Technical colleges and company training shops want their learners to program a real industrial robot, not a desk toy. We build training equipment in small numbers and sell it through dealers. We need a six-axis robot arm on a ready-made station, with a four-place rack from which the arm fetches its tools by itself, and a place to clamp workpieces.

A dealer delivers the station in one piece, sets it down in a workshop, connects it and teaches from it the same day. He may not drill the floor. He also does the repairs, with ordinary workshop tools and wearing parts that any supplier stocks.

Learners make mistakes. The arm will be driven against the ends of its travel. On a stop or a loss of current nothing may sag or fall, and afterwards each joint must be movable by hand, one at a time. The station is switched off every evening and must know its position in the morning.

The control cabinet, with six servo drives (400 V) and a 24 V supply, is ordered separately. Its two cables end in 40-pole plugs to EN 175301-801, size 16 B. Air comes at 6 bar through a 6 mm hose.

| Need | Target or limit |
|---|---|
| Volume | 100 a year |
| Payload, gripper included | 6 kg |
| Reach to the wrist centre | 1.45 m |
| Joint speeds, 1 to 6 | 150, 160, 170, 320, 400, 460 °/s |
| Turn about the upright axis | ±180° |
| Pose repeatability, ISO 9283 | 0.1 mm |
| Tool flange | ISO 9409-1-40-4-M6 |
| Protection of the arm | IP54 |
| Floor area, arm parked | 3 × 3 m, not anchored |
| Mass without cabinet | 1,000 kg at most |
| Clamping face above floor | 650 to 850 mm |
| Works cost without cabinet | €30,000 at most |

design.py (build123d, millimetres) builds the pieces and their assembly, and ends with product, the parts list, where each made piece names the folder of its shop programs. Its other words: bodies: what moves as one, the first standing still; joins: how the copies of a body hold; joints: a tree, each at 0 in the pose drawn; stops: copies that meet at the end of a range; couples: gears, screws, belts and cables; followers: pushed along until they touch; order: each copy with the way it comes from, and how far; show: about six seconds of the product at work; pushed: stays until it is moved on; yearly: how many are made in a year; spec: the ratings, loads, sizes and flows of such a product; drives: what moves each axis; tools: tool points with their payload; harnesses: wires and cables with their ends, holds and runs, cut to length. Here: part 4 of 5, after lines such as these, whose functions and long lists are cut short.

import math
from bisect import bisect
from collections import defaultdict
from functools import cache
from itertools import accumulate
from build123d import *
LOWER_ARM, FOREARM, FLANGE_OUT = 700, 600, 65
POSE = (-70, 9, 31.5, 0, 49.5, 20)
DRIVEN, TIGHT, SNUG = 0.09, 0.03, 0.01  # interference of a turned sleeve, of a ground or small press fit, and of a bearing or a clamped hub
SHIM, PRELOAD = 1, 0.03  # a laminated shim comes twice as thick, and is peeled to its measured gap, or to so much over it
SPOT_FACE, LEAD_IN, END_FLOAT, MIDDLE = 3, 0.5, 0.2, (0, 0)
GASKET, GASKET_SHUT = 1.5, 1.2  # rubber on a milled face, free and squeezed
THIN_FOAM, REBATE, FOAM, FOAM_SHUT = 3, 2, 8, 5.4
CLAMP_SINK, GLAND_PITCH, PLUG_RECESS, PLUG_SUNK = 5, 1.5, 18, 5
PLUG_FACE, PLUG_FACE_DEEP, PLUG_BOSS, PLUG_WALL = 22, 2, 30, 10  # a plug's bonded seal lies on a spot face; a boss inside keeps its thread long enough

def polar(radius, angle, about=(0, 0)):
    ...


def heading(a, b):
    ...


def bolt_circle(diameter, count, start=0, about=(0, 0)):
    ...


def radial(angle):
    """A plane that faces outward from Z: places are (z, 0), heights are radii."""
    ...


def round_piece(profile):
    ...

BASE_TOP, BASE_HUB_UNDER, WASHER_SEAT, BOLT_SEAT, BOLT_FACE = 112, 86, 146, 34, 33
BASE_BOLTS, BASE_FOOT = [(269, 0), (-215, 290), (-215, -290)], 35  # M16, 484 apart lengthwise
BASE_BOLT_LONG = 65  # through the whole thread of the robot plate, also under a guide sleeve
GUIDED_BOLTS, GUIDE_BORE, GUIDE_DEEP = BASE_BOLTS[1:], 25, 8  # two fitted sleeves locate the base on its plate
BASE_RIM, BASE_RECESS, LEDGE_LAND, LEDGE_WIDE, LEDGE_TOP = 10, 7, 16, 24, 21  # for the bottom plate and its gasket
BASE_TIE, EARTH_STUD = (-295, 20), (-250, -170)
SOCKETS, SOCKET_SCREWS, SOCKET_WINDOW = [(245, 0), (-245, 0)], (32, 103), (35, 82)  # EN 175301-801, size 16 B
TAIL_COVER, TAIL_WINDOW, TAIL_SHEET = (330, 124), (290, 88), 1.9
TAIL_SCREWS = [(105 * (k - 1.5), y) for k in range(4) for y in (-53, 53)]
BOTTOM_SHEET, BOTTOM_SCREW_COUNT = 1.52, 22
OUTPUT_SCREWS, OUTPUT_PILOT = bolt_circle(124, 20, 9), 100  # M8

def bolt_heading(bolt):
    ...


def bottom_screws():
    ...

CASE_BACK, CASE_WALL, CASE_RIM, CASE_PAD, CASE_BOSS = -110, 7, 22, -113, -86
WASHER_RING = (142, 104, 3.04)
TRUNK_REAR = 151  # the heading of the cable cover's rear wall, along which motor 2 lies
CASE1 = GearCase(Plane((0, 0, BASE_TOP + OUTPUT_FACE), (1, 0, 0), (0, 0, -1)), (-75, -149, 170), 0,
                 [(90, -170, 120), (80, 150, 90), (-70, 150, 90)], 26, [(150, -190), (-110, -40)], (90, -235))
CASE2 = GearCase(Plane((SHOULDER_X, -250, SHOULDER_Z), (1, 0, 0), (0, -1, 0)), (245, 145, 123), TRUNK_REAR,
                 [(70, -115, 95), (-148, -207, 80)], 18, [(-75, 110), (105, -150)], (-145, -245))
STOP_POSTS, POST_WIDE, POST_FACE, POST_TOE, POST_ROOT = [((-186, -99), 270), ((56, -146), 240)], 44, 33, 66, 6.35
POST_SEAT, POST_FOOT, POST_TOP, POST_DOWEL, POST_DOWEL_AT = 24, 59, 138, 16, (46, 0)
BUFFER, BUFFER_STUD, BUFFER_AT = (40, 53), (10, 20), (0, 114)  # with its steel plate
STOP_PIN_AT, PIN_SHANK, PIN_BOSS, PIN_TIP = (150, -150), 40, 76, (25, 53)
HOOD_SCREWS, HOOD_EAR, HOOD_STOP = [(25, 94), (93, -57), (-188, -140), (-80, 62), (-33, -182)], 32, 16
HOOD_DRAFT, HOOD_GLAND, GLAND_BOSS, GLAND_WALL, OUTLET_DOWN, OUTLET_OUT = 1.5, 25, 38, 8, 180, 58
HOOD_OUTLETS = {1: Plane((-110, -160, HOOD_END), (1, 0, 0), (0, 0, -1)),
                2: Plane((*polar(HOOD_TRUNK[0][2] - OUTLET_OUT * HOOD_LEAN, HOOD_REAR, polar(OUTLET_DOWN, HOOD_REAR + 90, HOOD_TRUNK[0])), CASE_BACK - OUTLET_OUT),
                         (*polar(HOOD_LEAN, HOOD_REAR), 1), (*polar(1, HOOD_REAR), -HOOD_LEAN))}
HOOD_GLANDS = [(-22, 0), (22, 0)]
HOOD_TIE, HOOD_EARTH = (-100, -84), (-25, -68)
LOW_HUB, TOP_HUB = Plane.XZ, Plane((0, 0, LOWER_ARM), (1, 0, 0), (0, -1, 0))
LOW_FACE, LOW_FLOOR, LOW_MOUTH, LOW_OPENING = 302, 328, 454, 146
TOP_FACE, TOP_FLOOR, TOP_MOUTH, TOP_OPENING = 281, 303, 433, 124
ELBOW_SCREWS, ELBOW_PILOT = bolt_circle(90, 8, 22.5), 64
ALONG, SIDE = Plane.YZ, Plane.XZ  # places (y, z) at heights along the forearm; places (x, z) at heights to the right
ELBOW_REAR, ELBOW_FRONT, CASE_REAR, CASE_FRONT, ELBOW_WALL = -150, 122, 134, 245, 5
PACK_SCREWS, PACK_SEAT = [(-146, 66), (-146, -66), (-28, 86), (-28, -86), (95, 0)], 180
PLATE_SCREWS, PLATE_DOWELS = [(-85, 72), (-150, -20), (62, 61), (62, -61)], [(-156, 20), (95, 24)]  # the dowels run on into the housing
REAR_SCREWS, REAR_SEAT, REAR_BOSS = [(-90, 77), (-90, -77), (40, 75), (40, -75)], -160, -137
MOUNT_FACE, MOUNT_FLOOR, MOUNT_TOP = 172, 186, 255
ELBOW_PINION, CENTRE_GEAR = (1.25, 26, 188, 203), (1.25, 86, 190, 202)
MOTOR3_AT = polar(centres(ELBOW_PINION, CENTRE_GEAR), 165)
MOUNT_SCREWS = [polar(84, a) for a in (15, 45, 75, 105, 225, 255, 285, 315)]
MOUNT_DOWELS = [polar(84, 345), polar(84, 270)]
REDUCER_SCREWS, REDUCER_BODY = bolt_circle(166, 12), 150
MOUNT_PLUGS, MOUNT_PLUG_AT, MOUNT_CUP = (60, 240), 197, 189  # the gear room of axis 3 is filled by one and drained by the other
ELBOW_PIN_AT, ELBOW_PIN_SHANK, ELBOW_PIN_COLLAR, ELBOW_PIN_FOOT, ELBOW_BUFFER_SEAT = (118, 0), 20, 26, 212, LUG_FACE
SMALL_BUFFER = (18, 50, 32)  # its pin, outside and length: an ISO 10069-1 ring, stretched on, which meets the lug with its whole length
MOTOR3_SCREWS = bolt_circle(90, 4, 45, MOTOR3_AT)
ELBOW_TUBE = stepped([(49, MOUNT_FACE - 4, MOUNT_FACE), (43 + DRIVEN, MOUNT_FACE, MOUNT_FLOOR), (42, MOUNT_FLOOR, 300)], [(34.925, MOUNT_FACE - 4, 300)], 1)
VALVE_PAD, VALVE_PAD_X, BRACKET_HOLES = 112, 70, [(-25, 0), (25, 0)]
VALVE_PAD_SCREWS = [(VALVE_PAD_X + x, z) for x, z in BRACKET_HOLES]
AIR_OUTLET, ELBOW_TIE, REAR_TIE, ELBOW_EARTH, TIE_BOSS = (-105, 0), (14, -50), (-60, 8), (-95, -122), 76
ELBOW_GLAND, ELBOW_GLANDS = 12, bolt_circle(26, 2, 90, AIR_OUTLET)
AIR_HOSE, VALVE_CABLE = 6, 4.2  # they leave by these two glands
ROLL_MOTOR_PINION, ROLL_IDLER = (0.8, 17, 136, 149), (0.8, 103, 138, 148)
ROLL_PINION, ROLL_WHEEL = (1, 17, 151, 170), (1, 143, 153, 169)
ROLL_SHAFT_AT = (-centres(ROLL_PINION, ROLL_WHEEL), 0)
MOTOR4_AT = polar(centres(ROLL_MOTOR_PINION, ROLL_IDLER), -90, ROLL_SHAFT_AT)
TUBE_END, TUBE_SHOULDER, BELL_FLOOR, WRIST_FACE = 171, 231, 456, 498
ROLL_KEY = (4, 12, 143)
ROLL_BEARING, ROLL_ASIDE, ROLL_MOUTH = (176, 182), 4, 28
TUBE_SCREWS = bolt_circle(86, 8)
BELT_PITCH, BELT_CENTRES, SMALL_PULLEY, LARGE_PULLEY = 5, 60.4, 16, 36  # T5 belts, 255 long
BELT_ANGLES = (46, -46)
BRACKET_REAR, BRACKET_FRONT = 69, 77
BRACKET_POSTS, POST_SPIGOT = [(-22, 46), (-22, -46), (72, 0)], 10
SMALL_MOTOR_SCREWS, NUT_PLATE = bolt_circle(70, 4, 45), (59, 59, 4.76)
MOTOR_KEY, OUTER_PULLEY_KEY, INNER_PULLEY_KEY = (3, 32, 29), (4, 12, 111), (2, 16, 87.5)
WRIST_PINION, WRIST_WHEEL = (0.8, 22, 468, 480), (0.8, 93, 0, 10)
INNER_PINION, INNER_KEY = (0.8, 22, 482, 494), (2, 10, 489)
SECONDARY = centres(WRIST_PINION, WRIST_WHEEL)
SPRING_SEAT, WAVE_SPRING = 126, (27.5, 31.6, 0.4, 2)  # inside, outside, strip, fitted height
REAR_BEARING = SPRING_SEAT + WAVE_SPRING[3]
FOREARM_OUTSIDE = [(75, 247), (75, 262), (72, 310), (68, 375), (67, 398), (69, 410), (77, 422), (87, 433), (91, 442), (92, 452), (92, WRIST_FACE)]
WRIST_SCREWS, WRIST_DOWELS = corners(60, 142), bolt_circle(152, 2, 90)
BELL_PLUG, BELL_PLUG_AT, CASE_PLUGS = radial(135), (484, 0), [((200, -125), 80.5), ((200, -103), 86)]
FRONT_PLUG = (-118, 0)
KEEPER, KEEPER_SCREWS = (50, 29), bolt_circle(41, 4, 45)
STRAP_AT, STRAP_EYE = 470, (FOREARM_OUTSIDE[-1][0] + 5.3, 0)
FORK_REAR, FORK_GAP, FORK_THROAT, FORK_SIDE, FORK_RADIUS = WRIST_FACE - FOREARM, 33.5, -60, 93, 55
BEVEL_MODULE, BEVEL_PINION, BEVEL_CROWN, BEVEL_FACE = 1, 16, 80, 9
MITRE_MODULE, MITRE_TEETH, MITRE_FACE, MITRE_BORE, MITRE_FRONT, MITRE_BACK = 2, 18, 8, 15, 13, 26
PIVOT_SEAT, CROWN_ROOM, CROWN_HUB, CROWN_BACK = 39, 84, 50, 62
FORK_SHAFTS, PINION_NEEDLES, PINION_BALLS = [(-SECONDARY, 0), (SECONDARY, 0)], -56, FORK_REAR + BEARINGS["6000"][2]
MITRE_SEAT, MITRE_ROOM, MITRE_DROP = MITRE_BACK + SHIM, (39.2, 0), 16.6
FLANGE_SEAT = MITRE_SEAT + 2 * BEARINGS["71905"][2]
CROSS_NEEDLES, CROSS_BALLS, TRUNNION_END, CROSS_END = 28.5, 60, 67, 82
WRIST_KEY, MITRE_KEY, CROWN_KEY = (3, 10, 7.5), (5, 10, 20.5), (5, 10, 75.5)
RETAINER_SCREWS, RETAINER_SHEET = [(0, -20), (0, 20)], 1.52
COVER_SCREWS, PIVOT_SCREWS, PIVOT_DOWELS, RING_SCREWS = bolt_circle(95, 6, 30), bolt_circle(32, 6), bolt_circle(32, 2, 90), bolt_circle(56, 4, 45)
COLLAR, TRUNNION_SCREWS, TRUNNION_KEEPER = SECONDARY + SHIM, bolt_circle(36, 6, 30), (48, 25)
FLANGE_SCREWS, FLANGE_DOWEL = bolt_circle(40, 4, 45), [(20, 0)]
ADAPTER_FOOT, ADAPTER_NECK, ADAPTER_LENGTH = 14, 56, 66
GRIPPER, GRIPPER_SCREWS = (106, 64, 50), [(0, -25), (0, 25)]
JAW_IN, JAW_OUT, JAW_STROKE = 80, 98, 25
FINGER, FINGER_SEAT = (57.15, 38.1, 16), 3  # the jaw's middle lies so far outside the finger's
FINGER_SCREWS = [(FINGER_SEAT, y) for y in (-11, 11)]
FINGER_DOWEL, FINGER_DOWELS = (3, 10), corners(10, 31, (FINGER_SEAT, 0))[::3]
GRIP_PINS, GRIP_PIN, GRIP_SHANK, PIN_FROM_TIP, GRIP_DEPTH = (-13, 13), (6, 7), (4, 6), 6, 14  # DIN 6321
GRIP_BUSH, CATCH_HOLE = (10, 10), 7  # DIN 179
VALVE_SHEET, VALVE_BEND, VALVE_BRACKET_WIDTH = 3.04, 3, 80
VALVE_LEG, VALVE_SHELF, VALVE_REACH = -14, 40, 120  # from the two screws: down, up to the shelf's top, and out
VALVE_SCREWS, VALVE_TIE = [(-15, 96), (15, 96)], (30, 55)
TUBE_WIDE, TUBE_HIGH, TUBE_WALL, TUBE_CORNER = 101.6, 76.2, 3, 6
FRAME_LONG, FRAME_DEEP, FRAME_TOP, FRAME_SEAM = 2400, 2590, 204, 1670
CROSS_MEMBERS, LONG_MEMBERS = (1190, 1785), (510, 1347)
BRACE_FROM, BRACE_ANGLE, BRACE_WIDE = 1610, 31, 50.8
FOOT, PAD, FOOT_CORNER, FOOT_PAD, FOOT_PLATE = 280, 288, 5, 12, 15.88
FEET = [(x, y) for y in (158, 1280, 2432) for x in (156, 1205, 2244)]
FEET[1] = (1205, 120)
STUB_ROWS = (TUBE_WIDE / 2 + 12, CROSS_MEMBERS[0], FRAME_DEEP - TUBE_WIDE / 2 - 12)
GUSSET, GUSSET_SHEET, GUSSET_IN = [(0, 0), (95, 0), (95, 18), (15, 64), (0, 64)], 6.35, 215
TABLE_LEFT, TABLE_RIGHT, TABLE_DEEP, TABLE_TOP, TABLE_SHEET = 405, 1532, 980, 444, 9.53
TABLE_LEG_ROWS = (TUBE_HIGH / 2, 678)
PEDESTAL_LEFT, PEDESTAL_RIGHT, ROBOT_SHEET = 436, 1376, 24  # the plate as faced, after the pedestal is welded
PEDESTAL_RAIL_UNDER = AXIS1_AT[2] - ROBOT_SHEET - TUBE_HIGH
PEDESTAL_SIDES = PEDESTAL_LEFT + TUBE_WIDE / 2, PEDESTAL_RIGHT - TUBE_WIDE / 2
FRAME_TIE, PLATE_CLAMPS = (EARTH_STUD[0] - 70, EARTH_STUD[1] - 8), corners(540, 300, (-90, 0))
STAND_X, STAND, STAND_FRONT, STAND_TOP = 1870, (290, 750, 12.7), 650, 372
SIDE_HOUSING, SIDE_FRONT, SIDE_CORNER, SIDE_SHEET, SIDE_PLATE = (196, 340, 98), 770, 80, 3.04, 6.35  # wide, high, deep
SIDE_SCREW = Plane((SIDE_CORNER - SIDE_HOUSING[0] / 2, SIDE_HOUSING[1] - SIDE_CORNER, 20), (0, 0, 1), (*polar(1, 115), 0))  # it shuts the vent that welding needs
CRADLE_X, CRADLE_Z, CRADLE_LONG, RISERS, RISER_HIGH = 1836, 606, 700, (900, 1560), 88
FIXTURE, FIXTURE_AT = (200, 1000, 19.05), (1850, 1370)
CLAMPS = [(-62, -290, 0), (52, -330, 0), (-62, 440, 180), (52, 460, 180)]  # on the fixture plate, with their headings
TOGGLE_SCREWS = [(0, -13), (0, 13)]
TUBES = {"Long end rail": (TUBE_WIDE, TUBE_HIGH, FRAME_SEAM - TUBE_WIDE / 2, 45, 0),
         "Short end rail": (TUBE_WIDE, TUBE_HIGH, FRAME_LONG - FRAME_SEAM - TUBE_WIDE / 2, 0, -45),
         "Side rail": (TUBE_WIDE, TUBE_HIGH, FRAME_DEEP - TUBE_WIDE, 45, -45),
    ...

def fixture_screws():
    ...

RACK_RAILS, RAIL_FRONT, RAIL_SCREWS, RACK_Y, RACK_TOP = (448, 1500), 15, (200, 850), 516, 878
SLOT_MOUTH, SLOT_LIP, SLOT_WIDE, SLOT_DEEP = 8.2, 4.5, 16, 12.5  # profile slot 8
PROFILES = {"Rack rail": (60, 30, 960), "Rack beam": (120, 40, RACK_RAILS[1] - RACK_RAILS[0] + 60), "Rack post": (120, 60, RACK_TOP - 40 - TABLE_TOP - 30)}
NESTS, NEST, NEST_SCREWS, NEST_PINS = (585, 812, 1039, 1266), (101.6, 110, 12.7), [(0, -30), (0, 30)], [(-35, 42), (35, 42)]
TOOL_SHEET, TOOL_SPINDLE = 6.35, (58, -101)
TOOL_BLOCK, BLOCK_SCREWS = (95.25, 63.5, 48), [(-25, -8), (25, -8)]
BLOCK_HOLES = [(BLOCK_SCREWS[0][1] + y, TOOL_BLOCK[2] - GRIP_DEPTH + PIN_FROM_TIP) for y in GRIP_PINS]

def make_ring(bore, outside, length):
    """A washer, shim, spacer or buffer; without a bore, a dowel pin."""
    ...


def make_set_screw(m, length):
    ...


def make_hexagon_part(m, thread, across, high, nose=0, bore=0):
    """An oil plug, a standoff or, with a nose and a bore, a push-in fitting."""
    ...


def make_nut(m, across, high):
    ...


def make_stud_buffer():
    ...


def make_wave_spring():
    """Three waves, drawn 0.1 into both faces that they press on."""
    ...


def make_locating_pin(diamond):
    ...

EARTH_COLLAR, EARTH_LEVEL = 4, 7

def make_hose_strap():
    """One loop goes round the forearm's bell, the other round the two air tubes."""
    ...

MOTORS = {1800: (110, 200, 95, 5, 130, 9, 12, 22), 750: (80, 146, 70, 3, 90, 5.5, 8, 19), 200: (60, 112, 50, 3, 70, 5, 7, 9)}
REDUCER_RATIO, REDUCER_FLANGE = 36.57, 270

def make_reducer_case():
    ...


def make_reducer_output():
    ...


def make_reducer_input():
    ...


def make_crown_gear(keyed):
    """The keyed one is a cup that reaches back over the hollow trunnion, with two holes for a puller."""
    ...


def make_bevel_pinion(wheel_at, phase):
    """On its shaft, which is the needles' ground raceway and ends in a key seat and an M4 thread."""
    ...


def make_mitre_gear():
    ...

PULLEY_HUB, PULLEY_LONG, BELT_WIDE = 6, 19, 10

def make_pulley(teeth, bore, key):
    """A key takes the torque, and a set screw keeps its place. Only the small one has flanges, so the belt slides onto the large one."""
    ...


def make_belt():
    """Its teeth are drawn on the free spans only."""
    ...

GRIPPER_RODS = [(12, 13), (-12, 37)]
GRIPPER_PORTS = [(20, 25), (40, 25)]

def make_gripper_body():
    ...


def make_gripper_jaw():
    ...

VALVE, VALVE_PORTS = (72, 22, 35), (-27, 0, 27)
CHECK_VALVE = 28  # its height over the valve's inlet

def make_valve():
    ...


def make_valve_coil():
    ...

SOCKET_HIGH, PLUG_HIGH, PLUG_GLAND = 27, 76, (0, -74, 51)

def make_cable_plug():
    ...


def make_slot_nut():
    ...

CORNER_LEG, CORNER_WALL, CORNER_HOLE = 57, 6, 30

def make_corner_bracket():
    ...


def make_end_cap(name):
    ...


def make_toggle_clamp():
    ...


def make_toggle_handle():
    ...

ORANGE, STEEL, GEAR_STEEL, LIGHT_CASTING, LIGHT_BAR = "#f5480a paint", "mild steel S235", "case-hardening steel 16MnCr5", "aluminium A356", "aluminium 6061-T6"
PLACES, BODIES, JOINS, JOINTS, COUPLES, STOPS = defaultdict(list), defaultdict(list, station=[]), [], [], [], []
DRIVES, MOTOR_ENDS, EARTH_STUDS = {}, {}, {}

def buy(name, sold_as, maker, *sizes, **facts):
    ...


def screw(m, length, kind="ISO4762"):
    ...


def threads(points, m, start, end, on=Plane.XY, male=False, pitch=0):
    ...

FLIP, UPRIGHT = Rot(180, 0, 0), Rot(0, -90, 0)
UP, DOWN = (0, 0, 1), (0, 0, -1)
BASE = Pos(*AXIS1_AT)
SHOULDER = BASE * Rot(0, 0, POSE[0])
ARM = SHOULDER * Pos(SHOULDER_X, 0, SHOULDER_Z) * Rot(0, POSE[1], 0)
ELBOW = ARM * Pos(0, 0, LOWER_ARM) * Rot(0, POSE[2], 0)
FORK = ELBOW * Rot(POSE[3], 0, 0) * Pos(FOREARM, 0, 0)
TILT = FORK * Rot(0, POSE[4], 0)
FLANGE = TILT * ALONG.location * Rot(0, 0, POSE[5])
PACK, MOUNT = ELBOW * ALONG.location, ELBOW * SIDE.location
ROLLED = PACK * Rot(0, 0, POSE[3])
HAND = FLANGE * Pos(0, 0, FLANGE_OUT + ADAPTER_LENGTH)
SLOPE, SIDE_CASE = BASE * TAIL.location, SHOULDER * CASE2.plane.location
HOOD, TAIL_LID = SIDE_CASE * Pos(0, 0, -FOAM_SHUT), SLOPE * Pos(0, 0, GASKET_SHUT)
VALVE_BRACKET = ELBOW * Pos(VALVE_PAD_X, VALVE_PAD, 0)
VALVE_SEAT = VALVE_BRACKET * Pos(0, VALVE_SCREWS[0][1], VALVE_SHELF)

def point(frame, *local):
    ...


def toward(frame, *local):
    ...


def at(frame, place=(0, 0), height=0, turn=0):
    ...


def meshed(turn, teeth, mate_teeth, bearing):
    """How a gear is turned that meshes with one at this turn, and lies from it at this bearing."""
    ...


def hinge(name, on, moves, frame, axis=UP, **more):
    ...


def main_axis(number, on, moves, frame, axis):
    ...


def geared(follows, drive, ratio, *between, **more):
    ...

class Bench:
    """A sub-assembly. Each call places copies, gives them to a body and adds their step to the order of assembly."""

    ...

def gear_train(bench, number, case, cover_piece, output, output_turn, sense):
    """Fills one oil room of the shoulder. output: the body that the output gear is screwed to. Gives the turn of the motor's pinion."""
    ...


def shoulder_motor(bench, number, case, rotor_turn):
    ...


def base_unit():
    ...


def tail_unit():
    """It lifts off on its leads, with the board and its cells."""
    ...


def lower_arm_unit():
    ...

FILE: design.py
def wrist_unit():
    bench, fork, tilt = Bench("wrist"), "Wrist fork-1", "Tilt housing-1"
    bench.fit("Wrist fork", "forearm", FORK)
    bench.bearing("608", at(ROLLED, height=WRIST_FACE), DOWN, ("forearm", fork), ("inner shaft", "Inner shaft-1"))
    # Seen from the wrist centre, each side's frame has Z outward and X forward.
    right, left = FORK * Rot(90, 0, 0), FORK * Rot(-90, 0, 0)
    cross_turn = POSE[4] + 180 / MITRE_TEETH - POSE[5]
    bevel_set = "bevel gear set module 1, 16 and 80 teeth, hardened and lapped, "
    hard = dict(material="case-hardening steel", finish="steel")
    for number, side, wheel_at, crown_turn in ((5, -1, 469, -POSE[4]), (6, 1, 483, cross_turn)):
        body, place = f"secondary shaft {number}", (side * SECONDARY, 0)
        turn = meshed(0, WRIST_PINION[1], WRIST_WHEEL[1], heading((0, 0), place))
        axle = at(ROLLED, place, 0, turn)
        phase = turn - heading((0, 0), place) + 180 / BEVEL_PINION - crown_turn * BEVEL_CROWN / BEVEL_PINION
        end = FOREARM - wheel_at
        piece = buy(f"Bevel pinion {number}", bevel_set + f"pinion shaft {end - 31} long", make_bevel_pinion, wheel_at, phase, **hard, threads=threads([MIDDLE], 4, end - 0.3, end - 10))
        cartridge = Bench(body)
        pinion = cartridge.fit(piece, body, at(axle, height=FOREARM) * FLIP)
        cartridge.needles("HK1312", "forearm", at(axle, height=FOREARM + PINION_NEEDLES), DOWN, fork)
        bench.take(cartridge, axle, DOWN)
        bench.shim(10, 13, body, at(axle, height=FOREARM + PINION_BALLS), DOWN)
        bench.bearing("6000", at(axle, height=WRIST_FACE), DOWN, ("forearm", fork), (body, pinion))
        bench.fit("Bearing retainer", "forearm", at(ROLLED, place, WRIST_FACE - RETAINER_SHEET), DOWN)
        bench.screws(4, 10, "forearm", at(ROLLED, place), RETAINER_SCREWS, WRIST_FACE - RETAINER_SHEET, -1, "ISO7380")
        if number == 5:
            bench.fit("Wrist spacer", body, at(axle, height=wheel_at + 15), DOWN)
        bench.key(WRIST_KEY, 10, body, at(axle, height=wheel_at), pinion)
        bench.fit("Wrist wheel", body, at(axle, height=wheel_at), DOWN, 60, pinion)
        bench.end_screw(4, body, at(axle, height=wheel_at) * FLIP)
        hinge(body, "forearm", body, at(axle, height=WRIST_FACE + 4))
    drive_side, hollow_side, cross = TILT * Rot(90, 0, 0), TILT * Rot(-90, 0, 0), at(left, turn=cross_turn)
    # Each trunnion gets its bearing under the press; the outer rings slide into the fork at 70 C.
    drive, pivot, trunnion = Bench("drive pivot"), Bench("hollow pivot"), "Hollow trunnion-1"
    for unit, piece, frame, seat in ((drive, "Drive trunnion", right, drive_side), (pivot, "Hollow trunnion", left, hollow_side)):
        bench.seal((45, 52, 4), "forearm", at(frame, height=FORK_GAP + 1), UP, fork)
        journal = unit.fit(piece, "tilt", seat)
        unit.shim(45, 50, "tilt", at(frame, height=SECONDARY), DOWN, PRELOAD)  # the pair sets the preload and the depth of crown 5
        unit.bearing("6809", at(frame, height=PIVOT_SEAT), DOWN, ("forearm", fork), ("tilt", journal))
    bench.step([bench.place("Tilt housing", "tilt", hollow_side)], FORK, (1, 0, 0), 150)
    mitre = buy("Mitre gear", f"mitre gear module {MITRE_MODULE}, {MITRE_TEETH} teeth, hardened and lapped, bore {MITRE_BORE} with keyway", make_mitre_gear, **hard)
    pivot.needles("HK1812", "tilt", at(hollow_side, height=CROSS_NEEDLES), DOWN, trunnion)
    shaft = pivot.fit("Cross shaft", "cross shaft", cross, DOWN)
    pivot.bearing("6902", at(cross, height=CROSS_BALLS), UP, ("tilt", trunnion), ("cross shaft", shaft))
    pivot.shim(MITRE_BORE, 21, "cross shaft", at(cross, height=MITRE_BACK), DOWN)
    pivot.key(MITRE_KEY, MITRE_BORE, "cross shaft", cross, shaft)
    bench.take(pivot, left)
    bench.fit("Trunnion keeper", "tilt", at(hollow_side, height=TRUNNION_END))
    bench.screws(4, 45, "tilt", hollow_side, TRUNNION_SCREWS, TRUNNION_END + RETAINER_SHEET)
    # This gear comes in by the nose, and is pushed on and screwed through the seat of the drive trunnion; an anvil there backs the shaft for its crown.
    bench.lead_in(mitre, "cross shaft", cross, (0, 0, -MITRE_DROP), (*polar(100, POSE[4] - cross_turn), 0), to=shaft)
    bench.shim(MITRE_BORE, 21, "cross shaft", at(cross, height=TRUNNION_END), UP)
    bench.key(CROWN_KEY, MITRE_BORE, "cross shaft", cross, shaft)
    bench.fit(buy("Crown gear 6", bevel_set + "crown with keyway", make_crown_gear, True, **hard), "cross shaft", at(cross, height=SECONDARY), UP, 80, shaft)
    bench.end_screw(5, "cross shaft", at(cross, height=CROSS_END))
    bench.end_screw(5, "cross shaft", at(cross, height=MITRE_FRONT) * FLIP, 130)
    bench.take(drive, right)
    bench.fit(buy("Crown gear 5", bevel_set + "crown with bolt holes", make_crown_gear, False, **hard), "tilt", at(drive_side, height=SECONDARY))
    bench.dowels(5, 40, "tilt", drive_side, PIVOT_DOWELS, CROWN_BACK - 40, tilt)
    bench.screws(4, 40, "tilt", drive_side, PIVOT_SCREWS, CROWN_BACK)
    nose, spindle = TILT * ALONG.location, Bench("flange spindle")
    flange = spindle.fit("Flange shaft", "flange", FLANGE)
    spindle.seal((30, 42, 6), "tilt", at(nose, height=53) * FLIP, UP, "Flange ring-1")
    spindle.fit("Flange ring", "tilt", nose, DOWN)
    for height in ((MITRE_SEAT + FLANGE_SEAT) / 2, MITRE_SEAT):  # back to back
        spindle.bearing("71905", at(nose, height=height), DOWN, ("tilt", tilt), ("flange", flange))
    spindle.shim(MITRE_BORE, 30, "flange", at(FLANGE, height=MITRE_BACK), DOWN)
    spindle.key(MITRE_KEY, MITRE_BORE, "flange", FLANGE, flange)
    spindle.fit(mitre, "flange", FLANGE, DOWN, 60, flange)
    spindle.end_screw(5, "flange", at(FLANGE, height=MITRE_FRONT) * FLIP)
    bench.take(spindle, nose)
    bench.screws(3, 16, "tilt", nose, RING_SCREWS, 49.8)
    for frame in (right, left):
        seat = at(frame, height=FORK_SIDE)
        bench.capped("Wrist cover", CROWN_ROOM, "forearm", seat)
        bench.screws(4, 12, "forearm", seat, COVER_SCREWS, 3.8)
        bench.flush_plugs("forearm", at(seat, height=8), [(-24, 0)])
    main_axis(5, "forearm", "tilt", FORK, (0, 1, 0))
    main_axis(6, "tilt", "flange", at(nose, height=36), UP)
    hinge("cross shaft", "tilt", "cross shaft", at(left, height=CROSS_BALLS + 4))
    geared("secondary shaft 5", "axis 5", -BEVEL_CROWN / BEVEL_PINION, "Bevel pinion 5-1", "Crown gear 5-1")
    geared("cross shaft", "axis 6", -1, "Mitre gear-1", "Mitre gear-2")
    # This shaft really follows axes 5 and 6 together, and both belts add axis 4; the controller forms the sums
    geared("secondary shaft 6", "cross shaft", BEVEL_CROWN / BEVEL_PINION, "Bevel pinion 6-1", "Crown gear 6-1")
    return bench

def drive_pack():
    """The gear case with the forearm, the wrist and their three motors. It draws off its two dowels on five screws, to change the belts."""
    bench, case, tube, plate = Bench("drive pack"), "Gear case-1", "Forearm tube-1", "Gear plate-1"
    bench.fit("Gear case", "elbow", ELBOW)
    bench.bearing("71820", at(PACK, height=TUBE_SHOULDER - 13), UP, ("elbow", case), ("forearm", tube))
    bench.seal((110, 130, 12), "elbow", at(PACK, height=CASE_FRONT - 1) * FLIP, DOWN, case)
    bench.bearing("71820", at(PACK, height=TUBE_END), DOWN, ("elbow", case), ("forearm", tube))
    bench.plugs("elbow", at(PACK, height=CASE_FRONT - PLUG_FACE_DEEP), [FRONT_PLUG])
    for place, top in CASE_PLUGS:
        bench.flush_plugs("elbow", at(ELBOW, height=top), [place])
    forearm = Bench("forearm tube")
    forearm.fit("Forearm tube", "forearm", ROLLED)
    forearm.fit("Forearm sleeve", "forearm", ROLLED, DOWN, 100, tube)
    forearm.seal((22, 28, 4), "forearm", at(ROLLED, height=443), UP, tube)
    forearm.bearing("6804", at(ROLLED, height=449), UP, ("forearm", tube), ("outer shaft", "Outer shaft-1"))
    forearm.fit("Bearing keeper", "forearm", at(ROLLED, height=BELL_FLOOR))
    forearm.screws(4, 10, "forearm", ROLLED, KEEPER_SCREWS, BELL_FLOOR + RETAINER_SHEET, kind="ISO7380")
    forearm.flush_plugs("forearm", at(ROLLED * BELL_PLUG.location, height=FOREARM_OUTSIDE[-1][0] - PLUG_SUNK), [BELL_PLUG_AT])
    bench.take(forearm, PACK)
    bench.shim(100, 108, "forearm", at(ROLLED, height=TUBE_END - SHIM), DOWN, PRELOAD)  # the two bearings stand back to back
    wheel = bench.fit("Roll wheel", "forearm", ROLLED, DOWN)
    bench.seal((22, 28, 4), "forearm", at(ROLLED, height=166) * FLIP, UP, wheel)  # with its twin it keeps both oils out of the hollow forearm
    bench.screws(5, 20, "forearm", ROLLED, TUBE_SCREWS, 162, -1)
    turn = meshed(POSE[3], ROLL_WHEEL[1], ROLL_PINION[1], 180)
    axle, pair = at(PACK, ROLL_SHAFT_AT, 0, turn), Bench("roll shaft")
    shaft = pair.fit("Roll shaft", "roll shaft", axle)
    pair.key(ROLL_KEY, 12, "roll shaft", axle, shaft)
    idler = pair.fit("Roll idler", "roll shaft", axle, DOWN, 60, shaft)
    pair.bearing("6900", at(PACK, ROLL_SHAFT_AT, ROLL_BEARING[0]), UP, ("elbow", case), ("roll shaft", shaft))
    pair.bearing("6900", at(PACK, ROLL_SHAFT_AT, 128), DOWN, ("elbow", plate), ("roll shaft", shaft))
    bench.take_round(pair, PACK, (0, 0, -6.5), (-ROLL_ASIDE, 0, 0), (0, 0, -100))  # case and plate are warmed to 70 C, at which the outer rings slide in
    outer = bench.fit("Outer shaft", "outer shaft", ROLLED, DOWN, 400)
    bench.seal((8, 14, 4), "outer shaft", at(ROLLED, height=99), DOWN, outer)
    lid = Bench("gear plate")
    lid.fit("Gear plate", "elbow", PACK)
    spring = buy("Wave spring", "wave spring washer for a 32 mm bearing seat, free height 3.8, 90 N at 2", make_wave_spring, material="spring steel", finish="steel", flexible=True)
    lid.fit(spring, "elbow", at(PACK, height=SPRING_SEAT))
    lid.bearing("6804", at(PACK, height=REAR_BEARING), UP, ("elbow", None), ("outer shaft", outer))
    lid.seal((20, 28, 4), "elbow", at(PACK, height=ELBOW_FRONT), DOWN, plate)
    lid.fit_all("Bracket post", "elbow", PACK, BRACKET_POSTS, to=plate, way=DOWN)
    bench.dowel_pair(6, 30, 9, "elbow", at(PACK, height=CASE_REAR) * FLIP, [(y, -z) for y, z in PLATE_DOWELS], case)
    bench.take(lid, PACK, DOWN)
    bench.screws(5, 20, "elbow", PACK, PLATE_SCREWS, ELBOW_FRONT, -1)
    rotor = bench.motor(4, 200, "elbow", at(PACK, MOTOR4_AT, ELBOW_FRONT, 90), meshed(turn, ROLL_IDLER[1], ROLL_MOTOR_PINION[1], -90) - 90, ROLL_MOTOR_PINION, ELBOW_FRONT)
    bench.screws(4, 16, "elbow", PACK, bolt_circle(70, 4, 45, MOTOR4_AT), ELBOW_FRONT - MOTORS[200][6], -1)
    core = Bench("inner shaft")
    inner = core.fit("Inner shaft", "inner shaft", ROLLED)
    core.key(INNER_KEY, 8, "inner shaft", ROLLED, inner)
    pinion = core.fit("Inner pinion", "inner shaft", ROLLED, UP, 60, inner)
    bench.take(core, PACK, UP, 450)

    def pulley(where, teeth, shaft, bore, key, body, frame, way):
        piece = buy(f"Pulley {teeth}T bore {bore}", f"timing pulley T5, {teeth} teeth, 10 mm belt, bore {bore} with keyway", make_pulley, teeth, bore, key[0], material="aluminium", finish="aluminium",
                    threads=threads([(PULLEY_HUB / 2, 0)], 3, bore / 2 + 6, bore / 2, radial(90)))
        where.key(key, bore, body, PLACES[shaft.rpartition("-")[0]][-1], shaft)
        copy = where.fit(piece, body, frame, way, 80)
        where.fit(buy("Set screw", "ISO4026 M3x6", make_set_screw, 3, 6), body, at(frame * radial(90).location, (PULLEY_HUB / 2, 0), bore / 2 + 6), UP, 10)
        return copy

    # The belts hang slack on the motors' pulleys and go in with the bracket. Each motor is then drawn outward, and its screws are tightened from behind.
    belts = [(5, "outer shaft", outer, 20, OUTER_PULLEY_KEY, 100, BELT_ANGLES[0]), (6, "inner shaft", inner, 8, INNER_PULLEY_KEY, 78, BELT_ANGLES[1])]
    belt = buy("Belt", "timing belt T5, 10 wide, endless, 255 long, 51 teeth", make_belt, material="rubber", finish="black rubber", grams=6, flexible=True)
    large = {number: pulley(bench, LARGE_PULLEY, shaft, bore, key, body, at(PACK, height=height), DOWN) for number, body, shaft, bore, key, height, _ in belts}
    motors = Bench("motor bracket")
    bracket = motors.fit("Motor bracket", "elbow", PACK)
    motors.bearing("608", at(PACK, height=BRACKET_REAR + 1), UP, ("elbow", bracket), ("inner shaft", inner))
    for number, body, *_, height, angle in reversed(belts):
        seat = at(PACK, polar(BELT_CENTRES, angle), 0, angle)
        shaft_end = motors.motor(number, 200, "elbow", at(seat, height=BRACKET_REAR), 0, None, 0, 50)
        motors.fit("Nut plate", "elbow", at(seat, height=BRACKET_FRONT), UP, 60)
        motors.screws(4, 20, "elbow", seat, SMALL_MOTOR_SCREWS, BRACKET_REAR - MOTORS[200][6], -1)
        small = pulley(motors, SMALL_PULLEY, shaft_end, MOTORS[200][7], MOTOR_KEY, f"rotor {number}", at(seat, height=height), UP)
        loop = motors.lead_in(belt, "elbow", at(PACK, height=height + 7.5, turn=angle), (20, 0, 0), (0, 0, 60))
        COUPLES.append({"follows": f"motor {number}", "drive": body, "between": [small, large[number]], "belt": loop})
        hinge(body, "forearm", body, at(ROLLED, height=452 if number == 5 else WRIST_FACE + 3))
    bench.take(motors, PACK, DOWN)
    for place in BRACKET_POSTS:
        bench.end_screw(5, "elbow", at(PACK, place, BRACKET_REAR) * FLIP)
    bench.dowel_pair(6, 20, 10, "forearm", at(ROLLED, height=WRIST_FACE), WRIST_DOWELS, tube)
    bench.take(wrist_unit(), PACK)
    bench.screws(8, 30, "forearm", ROLLED, WRIST_SCREWS, WRIST_FACE + 14)
    main_axis(4, "elbow", "forearm", at(PACK, height=200), UP)
    hinge("roll shaft", "elbow", "roll shaft", at(axle, height=152))
    geared("roll shaft", "axis 4", -ROLL_WHEEL[1] / ROLL_PINION[1], shaft, wheel)
    geared("motor 4", "roll shaft", -ROLL_IDLER[1] / ROLL_MOTOR_PINION[1], rotor, idler)
    geared("outer shaft", "secondary shaft 5", -WRIST_WHEEL[1] / WRIST_PINION[1], outer, "Wrist wheel-1")
    geared("inner shaft", "secondary shaft 6", -WRIST_WHEEL[1] / WRIST_PINION[1], pinion, "Wrist wheel-2")
    return bench


def upper_arm_unit():
    bench = Bench("upper arm")
    housing = bench.fit("Elbow housing", "elbow", ELBOW)
    bench.tie_bar(90, "elbow", at(ELBOW, ELBOW_TIE, TIE_BOSS) * FLIP, (130, 0, 0))
    bench.tie_bar(130, "elbow", at(ELBOW, REAR_TIE, TIE_BOSS) * FLIP, (220, 0, 0))
    bench.earth_stud("elbow", 1, "elbow", at(ELBOW, ELBOW_EARTH, -TIE_BOSS), (-100, 0, 0))
    drive = Bench("elbow drive")
    mount = drive.fit("Reducer mount", "elbow", MOUNT)
    drive.cable_tube("Elbow cable tube", ELBOW_TUBE, "elbow", MOUNT, mount)
    pin = drive.fit("Elbow stop pin", "elbow", at(MOUNT, ELBOW_PIN_AT), UP, 60, mount)
    drive.buffer(*SMALL_BUFFER, "elbow", at(MOUNT, ELBOW_PIN_AT, ELBOW_BUFFER_SEAT), pin)
    for angle in MOUNT_PLUGS:
        drive.flush_plugs("elbow", at(MOUNT * radial(angle).location, height=MOUNT_CUP / 2 - PLUG_SUNK), [(MOUNT_PLUG_AT, 0)])
    turn = meshed(0, CENTRE_GEAR[1], ELBOW_PINION[1], heading((0, 0), MOTOR3_AT))
    rotor = drive.motor(3, 750, "elbow", at(MOUNT, MOTOR3_AT, MOUNT_FACE), turn, ELBOW_PINION, MOUNT_FACE)
    drive.screws(5, 16, "elbow", MOUNT, MOTOR3_SCREWS, MOUNT_FACE - MOTORS[750][6], -1)
    bench.dowel_pair(6, 16, 8, "elbow", at(MOUNT, height=MOUNT_FACE), MOUNT_DOWELS, housing)
    bench.take(drive, MOUNT)
    bench.screws(6, 70, "elbow", MOUNT, MOUNT_SCREWS, MOUNT_FACE + 58)
    sold_as, facts = "hollow cycloidal reducer size 27C, 36.57 : 1, 265 N m, with main bearings and seals", dict(material="steel", finish="blackened steel")
    top_hub = ARM * TOP_HUB.location
    parts = [bench.place(buy("Reducer case", sold_as, make_reducer_case, grams=3200, material="steel", finish=ORANGE), "elbow", MOUNT),
             bench.place(buy("Reducer output", sold_as, make_reducer_output, grams=4500, **facts, threads=threads(ELBOW_SCREWS, 8, TOP_FACE, TOP_FACE - 16)), "lower arm", top_hub),
             bench.place(buy("Reducer input", sold_as, make_reducer_input, grams=800, **facts), "centre gear", MOUNT)]
    bench.step(parts, MOUNT, UP, 150)
    bench.screws(6, 30, "elbow", MOUNT, REDUCER_SCREWS, REDUCER_FLANGE)
    hinge("centre gear", "elbow", "centre gear", at(MOUNT, height=225))
    geared("centre gear", "axis 3", REDUCER_RATIO, parts[2], parts[1], unit=True)
    geared("motor 3", "centre gear", -CENTRE_GEAR[1] / ELBOW_PINION[1], rotor, parts[2])
    bench.take(drive_pack(), PACK, UP, 250)
    for place in PACK_SCREWS:
        bench.lead_in(screw(6, 70), "elbow", at(PACK, place, PACK_SEAT, heading((0, 0), place)), (0, 0, 140), (100, 0, 0))
    for place, lead in zip(ELBOW_GLANDS, (AIR_HOSE, VALVE_CABLE)):
        bench.gland(ELBOW_GLAND, lead, "elbow", at(MOUNT, place, -VALVE_PAD) * FLIP, [MIDDLE])
    bench.fit("Valve bracket", "elbow", VALVE_BRACKET, (0, 1, 0))
    bench.screws(6, 16, "elbow", MOUNT, VALVE_PAD_SCREWS, -VALVE_PAD - VALVE_SHEET, -1)
    sold_as, ports = "pneumatic solenoid valve 5/2, M5, 24 V DC 3 W, spring return, rubber-sealed spool", threads([(x, 0) for x in VALVE_PORTS], 5, VALVE[2], VALVE[2] - 8)
    bench.step([bench.place(buy("Valve", sold_as, make_valve, material="aluminium", finish="aluminium", grams=140, threads=ports), "elbow", VALVE_SEAT),
                bench.place(buy("Valve coil", sold_as, make_valve_coil, material="PA6", finish="black plastic", grams=80), "elbow", VALVE_SEAT)], VALVE_SEAT, UP, 100)
    bench.screws(4, 45, "elbow", VALVE_BRACKET, VALVE_SCREWS, VALVE_SHELF + VALVE[2])
    under = at(VALVE_BRACKET, height=VALVE_SHELF - VALVE_SHEET) * FLIP
    bench.fit_all(buy("Lock nut M4", "ISO10511 M4", make_nut, 4, 7, 5), "elbow", under, [(x, -y) for x, y in VALVE_SCREWS], 20)
    return bench


def robot():
    bench = Bench("robot")
    bench.fit("Shoulder housing", "shoulder", SHOULDER)
    main_axis(1, "station", "shoulder", at(BASE, height=BASE_TOP + 33), UP)
    main_axis(2, "shoulder", "lower arm", at(SIDE_CASE, height=18), DOWN)
    main_axis(3, "lower arm", "elbow", at(MOUNT, height=242), DOWN)
    turns = gear_train(bench, 1, CASE1, "Bottom gear cover", "station", POSE[0], 1), gear_train(bench, 2, CASE2, "Side gear cover", "lower arm", -POSE[1], -1)
    shoulder_motor(bench, 2, CASE2, turns[1])
    shoulder_motor(bench, 1, CASE1, turns[0])
    bench.fit("Stop pin", "shoulder", at(SHOULDER * CASE1.plane.location, STOP_PIN_AT), UP, 60, "Bottom gear cover-1")
    buffer = buy("Stop buffer 40", "polyurethane buffer 40 x 50, 90 Shore A, on a steel plate with M10 stud", make_stud_buffer, material="rubber", finish="#d9cdbd plastic",
                 grams=120, threads=threads([MIDDLE], BUFFER_STUD[0], 0, -BUFFER_STUD[1], male=True))
    for place, way in STOP_POSTS:
        seat = at(SIDE_CASE, place, 0, way)
        bench.dowels(POST_DOWEL, 36, "shoulder", seat, [POST_DOWEL_AT], POST_SEAT - 13, "Side gear cover-1")
        bench.fit("Stop post", "shoulder", seat)
        bench.screws(16, 55, "shoulder", seat, [MIDDLE], POST_FOOT)
        bench.fit(buffer, "shoulder", at(seat * Plane.YZ.location, BUFFER_AT, POST_FACE) * FLIP, UP, 40)
    bench.tie_bar(150, "shoulder", at(SIDE_CASE, HOOD_TIE, CASE_BACK) * FLIP, (0, 0, 100))
    bench.earth_stud("shoulder", 2, "shoulder", at(SIDE_CASE, HOOD_EARTH, CASE_BACK) * FLIP)
    bench.take(base_unit(), BASE, DOWN)
    bench.fit("Washer ring", "station", at(BASE, height=BASE_HUB_UNDER) * FLIP)
    bench.screws(8, 45, "station", BASE, OUTPUT_SCREWS, BASE_HUB_UNDER - WASHER_RING[2], -1)
    low_hub, top_hub = ARM * LOW_HUB.location, ARM * TOP_HUB.location
    bench.take(lower_arm_unit(), low_hub)
    bench.fit("Washer ring", "lower arm", at(low_hub, height=LOW_FLOOR))
    bench.screws(8, 45, "lower arm", low_hub, OUTPUT_SCREWS, LOW_FLOOR + WASHER_RING[2])
    bench.take(upper_arm_unit(), top_hub, DOWN)
    bench.seal((42, 64, 7), "lower arm", at(top_hub, height=297) * FLIP, DOWN, "Lower arm-1")
    bench.screws(8, 35, "lower arm", top_hub, ELBOW_SCREWS, TOP_FLOOR)
    # The harness is drawn in here, while all covers are still off.
    past_the_motors = (0, 0, -16), (*polar(30, TRUNK_REAR - 90), 0), (0, 0, -260)
    bench.lead_in("Cover gasket", "shoulder", at(SIDE_CASE, height=CASE_BACK - FOAM), *past_the_motors, to="Shoulder housing-1", by="glue")
    bench.fit("Foot seal", "shoulder", at(SHOULDER, height=CASE1.plane.origin.Z - CASE_BACK), UP, 10, "Shoulder housing-1", "glue")
    bench.lead_in("Cable cover", "shoulder", HOOD, *past_the_motors)
    bench.screws(6, 18, "shoulder", HOOD, HOOD_SCREWS, CASE_BACK - 7, -1)
    for wall in HOOD_OUTLETS.values():
        bench.gland(HOOD_GLAND, 10, "shoulder", HOOD * wall.location, HOOD_GLANDS)
    bench.capped("Lower hub cap", LOW_OPENING, "lower arm", at(low_hub, height=LOW_MOUTH), "Lower arm-1")
    bench.capped("Upper hub cap", TOP_OPENING, "lower arm", at(top_hub, height=TOP_MOUTH), "Lower arm-1")
    bench.fit("Rear gasket", "elbow", at(PACK, height=ELBOW_REAR - GASKET), DOWN)
    bench.fit("Rear cover", "elbow", ELBOW * Pos(-GASKET_SHUT, 0, 0), (-1, 0, 0))
    bench.screws(5, 20, "elbow", PACK, REAR_SCREWS, REAR_SEAT - GASKET_SHUT, -1)
    bench.fit("Tail gasket", "station", SLOPE)
    bench.take(tail_unit(), SLOPE)
    bench.screws(5, 10, "station", TAIL_LID, TAIL_SCREWS, TAIL_SHEET, kind="ISO7380")
    bench.fit("Bottom gasket", "station", at(BASE, height=BASE_RECESS + REBATE - THIN_FOAM), DOWN, to="Base-1", by="glue")
    bench.fit("Bottom plate", "station", at(BASE, height=BASE_RECESS - BOTTOM_SHEET), DOWN)
    bench.screws(5, 8, "station", BASE, bottom_screws(), BASE_RECESS - BOTTOM_SHEET, -1, "ISO7380")
    return bench


def floor_frame():
    """MAG welded in a jig, and painted as one. The pedestal is welded and machined first, and then welded on by its legs."""
    bench, pedestal, half, middle = Bench("floor frame"), Bench("pedestal"), TUBE_WIDE / 2, FRAME_TOP - TUBE_HIGH / 2

    def weld(piece, frame, *to, way=UP, jig=bench):
        copy = jig.place(piece, "station", frame, to, "weld")
        jig.step([copy], Location(), way, 300)
        return copy

    front = weld("Long end rail", Pos(half, half, middle))
    front_right = weld("Short end rail", Pos(FRAME_SEAM, half, middle), front)
    left = weld("Side rail", Pos(half, FRAME_DEEP - half, middle) * Rot(0, 0, -90), front)
    right = weld("Side rail", Pos(FRAME_LONG - half, half, middle) * Rot(0, 0, 90), front_right)
    rear = weld("Long end rail", Pos(half, FRAME_DEEP - half, middle) * FLIP, left)
    rear_right = weld("Short end rail", Pos(FRAME_SEAM, FRAME_DEEP - half, middle) * FLIP, rear, right)
    cross = [weld("Cross member", Pos(TUBE_WIDE, y, middle), left, right) for y in CROSS_MEMBERS]
    along = [weld("Long member", Pos(x, TUBE_WIDE, middle) * Rot(0, 0, 90), front, cross[0]) for x in LONG_MEMBERS]
    weld("Brace", Pos(BRACE_FROM, TUBE_WIDE, middle) * Rot(0, 0, 90 - BRACE_ANGLE), front, cross[0])
    for rail, x, turn in ((left, TUBE_WIDE, 0), (right, FRAME_LONG - TUBE_WIDE, 180)):
        for y in (GUSSET_IN, FRAME_DEEP - GUSSET_IN):
            weld("Gusset", Pos(x, y, FRAME_TOP - TUBE_HIGH + TUBE_CORNER) * Rot(0, 0, turn) * Rot(90, 0, 0), rail)
    for k, ((x, y), rail) in enumerate(zip(FEET, (front, front, front_right, *[cross[0]] * 3, rear, rear, rear_right))):
        stub = weld("Foot stub", Pos(x, STUB_ROWS[k // 3], FOOT_PAD + FOOT_PLATE) * UPRIGHT, rail, way=DOWN)
        weld("Foot plate", Pos(x, y, FOOT_PAD), stub, way=DOWN)
    under_table = []
    for y, bearers in zip(TABLE_LEG_ROWS, ((front, front), along)):
        legs = [weld("Table leg", Pos(x, y, FRAME_TOP) * UPRIGHT, bearer) for x, bearer in zip(LONG_MEMBERS, bearers)]
        under_table += [*legs, weld("Table apron", Pos(LONG_MEMBERS[0] + half, y, TABLE_TOP - TABLE_SHEET - TUBES["Table apron"][1] / 2), *legs)]
    sides, level = PEDESTAL_SIDES, PEDESTAL_RAIL_UNDER + TUBE_HIGH / 2
    plate = weld("Robot plate", at(BASE, height=-ROBOT_SHEET), jig=pedestal)
    rails = [weld("Pedestal rail", Pos(sides[k], y, level) * Rot(0, 0, 180 * k), plate, way=DOWN, jig=pedestal) for k, y in enumerate(CROSS_MEMBERS)]
    for k, y in enumerate(CROSS_MEMBERS):
        weld("Pedestal side rail", Pos(sides[1 - k], y, level) * Rot(0, 0, 90 + 180 * k), plate, *rails, way=DOWN, jig=pedestal)
    for y, rail, member in zip(CROSS_MEMBERS, rails, cross):
        for x in sides:
            weld("Pedestal leg", Pos(x, y, FRAME_TOP) * UPRIGHT, rail, member, way=DOWN, jig=pedestal)
    bench.take(pedestal, Location())
    weld("Table top", Pos(0, 0, TABLE_TOP - TABLE_SHEET), *under_table)
    legs = [weld("Stand leg", Pos(STAND_X + x, CROSS_MEMBERS[0], FRAME_TOP) * UPRIGHT, cross[0]) for x in (-85, 85)]
    stand = weld("Stand plate", Pos(STAND_X, STAND_FRONT + STAND[1] / 2, STAND_TOP - STAND[2]), *legs)
    back = SIDE_FRONT + SIDE_PLATE + SIDE_HOUSING[2]
    shell = weld("Side housing shell", Pos(STAND_X, back, STAND_TOP) * Rot(90, 0, 0), stand)
    faces = [weld("Side housing face", Pos(STAND_X, y + SIDE_PLATE, STAND_TOP) * Rot(90, 0, 0), shell, stand) for y in (SIDE_FRONT, back)]
    prop = weld("Cradle prop", Pos(CRADLE_X, CROSS_MEMBERS[0], STAND_TOP) * UPRIGHT, stand)
    weld("Prop gusset", Pos(CRADLE_X - GUSSET_SHEET / 2, CROSS_MEMBERS[0] + TUBE_HIGH / 2, STAND_TOP) * Plane.YZ.location, prop, stand)
    beam = weld("Cradle beam", Pos(CRADLE_X, back + SIDE_PLATE, CRADLE_Z) * Rot(0, 0, 90), faces[1], prop)
    for y in RISERS:
        weld("Riser", Pos(CRADLE_X, y, CRADLE_Z + half), beam)
    return bench


def rack():
    bench = Bench("tool rack")
    nut = buy("Slot nut", "T-slot nut for profile, slot 8, M8, steel", make_slot_nut, material="mild steel", finish="zinc steel", threads=threads([MIDDLE], 8, 1.2, -6.4))
    corner = buy("Corner bracket", "die-cast corner bracket 57 x 57 for profile, slot 8", make_corner_bracket, material="aluminium", finish="aluminium")
    rail_top, beam_under = TABLE_TOP + PROFILES["Rack rail"][1], RACK_TOP - PROFILES["Rack beam"][1]

    def nuts(faces, way):
        bench.step([bench.place(nut, "station", at(face, height=-SLOT_LIP)) for face in faces], Location(), way, 1200)

    def legs(frame):
        return frame * Pos(CORNER_HOLE, 0, 0), frame * Pos(0, 0, CORNER_HOLE) * Rot(0, 90, 0)

    def bracket(frame):
        bench.fit(corner, "station", frame, (1, 0, 1), 80)
        for leg in legs(frame):
            bench.screws(8, 16, "station", leg, [MIDDLE], CORNER_WALL, kind="ISO7380")

    def caps(name, frame, profile):
        cap = buy(f"{name} cap", "end cap for profile {} x {}".format(*PROFILES[name]), make_end_cap, name, material="PA6", finish="dark grey plastic")
        for end in (frame * Plane.YZ.location * FLIP, at(frame * Plane.YZ.location, height=PROFILES[name][2])):
            bench.fit(cap, "station", end, UP, 30, profile)

    knees = [Pos(x + side * 30, RACK_Y - 30, beam_under) * Rot(0, 0, 90 - 90 * side) * FLIP for x, side in zip(RACK_RAILS, (1, -1))]
    lying = Pos(RACK_RAILS[0] - 30, RACK_Y, (RACK_TOP + beam_under) / 2)
    beam = bench.fit("Rack beam", "station", lying)
    nuts([legs(knee)[0] for knee in knees] + [Pos(x + u, RACK_Y + v, RACK_TOP) for x in NESTS for u, v in NEST_SCREWS], (1, 0, 0))
    caps("Rack beam", lying, beam)
    for x, knee in zip(RACK_RAILS, knees):
        feet = [Pos(x, RACK_Y + side * 60, rail_top) * Rot(0, 0, 90 * side) for side in (-1, 1)]
        bench.fit("Rack post", "station", Pos(x, RACK_Y, rail_top) * UPRIGHT, (-1, 0, 0))
        nuts([legs(frame)[1] for frame in (knee, *feet)], DOWN)
        bracket(knee)
        lying = Pos(x, RAIL_FRONT, (TABLE_TOP + rail_top) / 2) * Rot(0, 0, 90)
        rail = bench.fit("Rack rail", "station", lying, DOWN)
        nuts([legs(foot)[0] for foot in feet] + [Pos(x, y, TABLE_TOP) * Rot(0, 0, 90) * FLIP for y in RAIL_SCREWS], (0, -1, 0))
        for foot in feet:
            bracket(foot)
        caps("Rack rail", lying, rail)
    for x in NESTS:
        seat = Pos(x, RACK_Y, RACK_TOP)
        nest = bench.fit("Tool nest", "station", seat)
        bench.screws(8, 16, "station", seat, NEST_SCREWS, 6, kind="ISO7380")
        bench.dowels(8, 24, "station", seat, NEST_PINS, 1, nest)
    return bench


def rack_tool(number, seat):
    """Two pushers, a pen and a spare carrier."""
    bench = Bench(f"tool {number}")
    plate = bench.fit("Tool plate", "station", seat, to=f"Tool nest-{number}", by="rests")
    grip = bench.fit("Tool block", "station", at(seat, height=TOOL_SHEET))
    bush = buy("Locating bush", "hardened bush DIN 179 A 6 x 10 x 10", make_ring, GRIP_PIN[0] + 2 * SNUG, GRIP_BUSH[0] + 2 * SNUG, GRIP_BUSH[1], material="tool steel", finish="ground steel")
    bench.fit_all(bush, "station", at(at(seat, height=TOOL_SHEET) * ALONG.location, height=TOOL_BLOCK[0] / 2 - GRIP_BUSH[1]), BLOCK_HOLES, 30, grip)
    bench.screws(5, 30, "station", seat, BLOCK_SCREWS, TOOL_SHEET + 24)
    spindle = at(seat, TOOL_SPINDLE)
    if number < 3:
        stem = bench.fit("Pusher", "station", spindle, UP, 100, plate)
        tip = buy("Rubber tip", "rubber ferrule 9 x 24", round_piece, [(0, -54), (12, -54), (8, -36), (4.35, -36), (4.35, -44), (0, -44)], material="rubber", finish="black rubber")
        bench.fit(tip, "station", spindle, DOWN, 30, stem)
    elif number == 3:
        holder = bench.fit("Pen holder", "station", spindle, UP, 150, plate)
        tip = bench.fit("Pen tip", "station", spindle, DOWN, 60, holder)
        bench.fit("Pen collar", "station", spindle, DOWN, 80, tip)
        bench.fit("Pen knob", "station", spindle, UP, 60, holder)
    return bench

def tool_head(bench):
    face = at(FLANGE, height=FLANGE_OUT)
    bench.dowels(6, 16, "flange", face, FLANGE_DOWEL, -8, "Flange shaft-1")
    bench.fit("Tool adapter", "flange", face)
    bench.screws(6, 22, "flange", face, FLANGE_SCREWS, ADAPTER_FOOT)
    sold_as, facts = "pneumatic gripper cylinder, wide parallel type, bore 16, stroke 50", dict(material="aluminium", finish="aluminium")
    middle, top = (JAW_IN + JAW_OUT) / 2, GRIPPER[2] + 1
    body = buy("Gripper body", sold_as, make_gripper_body, grams=620, **facts, threads=threads(GRIPPER_PORTS, 5, GRIPPER[1] / 2, GRIPPER[1] / 2 - 6, Plane.XZ))
    jaw = buy("Gripper jaw", sold_as, make_gripper_jaw, grams=210, **facts, threads=threads([(middle, y) for _, y in FINGER_SCREWS], 5, top, top - 12))
    sides = {"right jaw": HAND, "left jaw": at(HAND, turn=180)}
    bench.step([bench.place(body, "flange", HAND), *(bench.place(jaw, name, frame) for name, frame in sides.items())], HAND, UP, 100)
    bench.screws(6, 50, "flange", HAND, GRIPPER_SCREWS, 41)
    bench.fitting(4, "flange", at(HAND * Plane.XZ.location, height=GRIPPER[1] / 2), GRIPPER_PORTS)
    bench.fitting(4, "elbow", at(VALVE_SEAT, height=VALVE[2]), [(x, 0) for x in VALVE_PORTS[1:]])
    check = buy("Check valve", "push-in pneumatic fitting M5, 6 mm tube, straight, with check valve that opens toward the thread", make_hexagon_part, 5, 4, 12, 8, CHECK_VALVE - 8, AIR_HOSE,
                material="brass", finish="nickel", threads=threads([MIDDLE], 5, 0, -4, male=True))
    bench.fit(check, "elbow", at(VALVE_SEAT, (VALVE_PORTS[0], 0), VALVE[2]), UP, 20)
    strap = buy("Hose strap", "double-loop cable tie 4.8 x 700", make_hose_strap, material="PA6", finish="white plastic", flexible=True)
    bench.steps.append({"put": [bench.place(strap, "forearm", at(ROLLED, height=STRAP_AT), "Forearm tube-1", "tie")], "in_place": "wound"})
    for name, frame in sides.items():
        seat = at(frame, (middle - FINGER_SEAT, 0), top)
        pinned = Bench(f"finger of the {name}")
        finger = pinned.fit("Finger", name, seat)
        pinned.dowel_pair(*FINGER_DOWEL, FINGER_DOWEL[1] // 2, name, seat * FLIP, [(x, -y) for x, y in FINGER_DOWELS], finger)
        for y, diamond in zip(GRIP_PINS, (False, name == "right jaw")):
            pin = buy("Diamond pin" if diamond else "Locating pin", f"hardened locating pin DIN 6321 {'BC'[diamond]} 6 x 7", make_locating_pin, diamond, material="tool steel", finish="ground steel")
            pinned.fit(pin, name, seat * Pos(-FINGER[0] / 2, y, FINGER[2] - PIN_FROM_TIP) * UPRIGHT, UP, 20, finger)
        bench.take(pinned, seat, UP, 60)
        bench.screws(5, 20, name, seat, FINGER_SCREWS, 10)
        JOINTS.append({"name": name, "type": "slide", "on": "flange", "moves": name, "at": point(frame, 30, *GRIPPER_RODS[0]), "axis": toward(frame, -1, 0, 0), "range": [0, JAW_STROKE]})


def station():
    bench = Bench("station")
    bench.take(floor_frame(), Location())
    for k, place in enumerate(FEET):
        bench.fit("Foot pad", "station", Pos(*place), DOWN, 50, f"Foot plate-{k + 1}", "glue")
    bench.screws(6, 8, "station", PLACES["Side housing shell"][0] * SIDE_SCREW.location, [MIDDLE], SIDE_CORNER, kind="ISO7380")
    bench.fit_all("Guide sleeve", "station", BASE, GUIDED_BOLTS, to="Robot plate-1")
    bench.take(robot(), BASE, UP, 500)
    bench.earth_stud("frame", 1, "station", at(BASE, EARTH_STUD, -ROBOT_SHEET) * FLIP)
    bench.tie_bar(70, "station", at(BASE, FRAME_TIE, -ROBOT_SHEET) * FLIP, (0, 0, 20))
    washer, bolt = buy("Washer M16", "ISO7089 M16", make_ring, 17, 30, 3), screw(16, BASE_BOLT_LONG, "ISO4017")
    for place in BASE_BOLTS:
        for piece, height in ((washer, BOLT_FACE), (bolt, BOLT_FACE + 3)):
            bench.lead_in(piece, "station", at(BASE, place, height, bolt_heading(place)), (0, 0, BASE_BOLT_LONG + 7), (200, 0, 0))
    bench.take(rack(), Location(), (0, -1, 0), 1200)
    bench.screws(8, 20, "station", Location(), [(x, y) for x in RACK_RAILS for y in RAIL_SCREWS], TABLE_TOP - TABLE_SHEET, -1, "ISO7380")
    for number, x in enumerate(NESTS, 1):
        bench.take(rack_tool(number, Pos(x, RACK_Y, RACK_TOP + NEST[2])), Location(), UP, 220)
    fixture = Pos(*FIXTURE_AT, CRADLE_Z + TUBE_WIDE / 2 + RISER_HIGH)
    bench.fit("Fixture plate", "station", fixture)
    bench.screws(8, 30, "station", fixture, fixture_screws(), FIXTURE[2], kind="ISO7380")
    sold_as = "horizontal toggle clamp, 900 N"  # drawn shut, without its links
    clamp = [buy("Toggle clamp", sold_as, make_toggle_clamp, material="mild steel", finish="zinc steel", grams=130),
             buy("Toggle handle", sold_as, make_toggle_handle, material="PVC", finish="#b01830 plastic", grams=20)]
    for x, y, turn in CLAMPS:
        seat = at(fixture, (x, y), FIXTURE[2], turn)
        bench.step([bench.place(piece, "station", seat) for piece in clamp], seat, UP, 100)
        bench.screws(5, 12, "station", seat, TOGGLE_SCREWS, 3)
    tool_head(bench)
    plug = buy("Cable plug", "heavy-duty hood plug size 16 B, 40 poles and earth, side entry, with locking lever", make_cable_plug, material="aluminium", finish="#b9c3d6 paint", grams=420)
    for number, place in enumerate(SOCKETS, 1):
        bench.fit(plug, "station", at(SLOPE, place, SOCKET_HIGH), UP, 60, f"Panel socket-{number}")  # pushed on and latched by its lever
    return bench


ORDER = station().steps

# ---------------------------------------------------------------- wiring
# The cabinet holds the six servo drives (400 V), the 24 V supply and the two-channel stop circuit, whose contactors cut the brakes at once, and the drives when the brakes have closed.
# On a loss of current, stored charge keeps the drives holding until then. While their drives are off, the windings of motors 2 and 3 are shorted.
# It also has the main breaker, the 24 V fuses and the inputs of the cell's guards; each drive's I2t limit guards its motor.
# Power cable and socket 1: drive n feeds motor n (3.5, 3.5, 1.6 and three times 0.5 A; peaks are three times that);
#   brake output n releases brake n (24 V; 0.8, 0.8, 0.5 and three times 0.3 A); one 24 V output switches the valve (0.13 A);
#   pole 39 brings 24 V that the stop circuit does not cut, backed by a 2 Ah battery that feeds nothing else; button n, while it is held, puts brake n on it, so an axis can be moved by hand;
#   the socket's leading earth contact goes to the base's stud, and on from stud to stud in shoulder, lower arm and elbow, with one wire to a ring;
#   each motor and the frame have an earth core of their own.
# Signal cable and socket 2: 24 V at 0.3 A and the RS-422 link go to the measurement board (J7), which reads resolver n on Jn.
#   All screens meet on the board, and are earthed at one point, socket 2's earth contact.
# Through the joints run loose fine-stranded wires and thin pairs, greased, in a braid. Its ties are closed with each axis in the middle of its range,
# so the straight stretches twist by 600, 320 and 530 degrees a metre each way; the pairs bear 830, the wires 1600 or more.
# Air at 6 bar enters by the bulkhead union and goes through axes 1 to 3 to the valve; two tubes go on outside to the gripper.
# Without current the valve shuts the jaws, so a stop drops nothing; the check valve in its inlet traps that air if the supply fails.
MOTOR_WIRES = {1800: (0.75, 3.5, 0.8), 750: (0.5, 1.6, 0.5), 200: (0.25, 0.5, 0.3)}  # mm2, phase and brake current
POWER_CORES = (("U", "black"), ("V", "brown"), ("W", "grey"), ("PE", "green-yellow"), ("BRAKE+", "red"), ("BRAKE-", "blue"))
SIGNAL_COLOURS, PAIR_COLOURS = ("white", "brown", "green", "yellow", "grey", "pink", "black"), ("white", "blue", "black")
ARM_SIDE = ARM * Plane.XZ.location


def end_on(copy, by, frame, place, out, **more):
    return {"on": copy, "by": by, "at": point(frame, *place), "out": toward(frame, *out), **more}


def hold_at(frame, place, along, **more):
    return {"at": point(frame, *place), "along": toward(frame, *along), **more}


def led(frame, *places):
    return [point(frame, *place) for place in places]


def earth_ring(name, level, out):
    stud, frame = EARTH_STUDS[name]
    return end_on(stud, "ring M6", frame, (0, 0, EARTH_COLLAR + level * EARTH_LEVEL), out, row=toward(frame, *UP))


def loose_wire(net, start, end, mm2, colour, amps=0):
    return [net, start, end, f"{mm2} mm2 {colour} PTFE flex 600 V", amps]
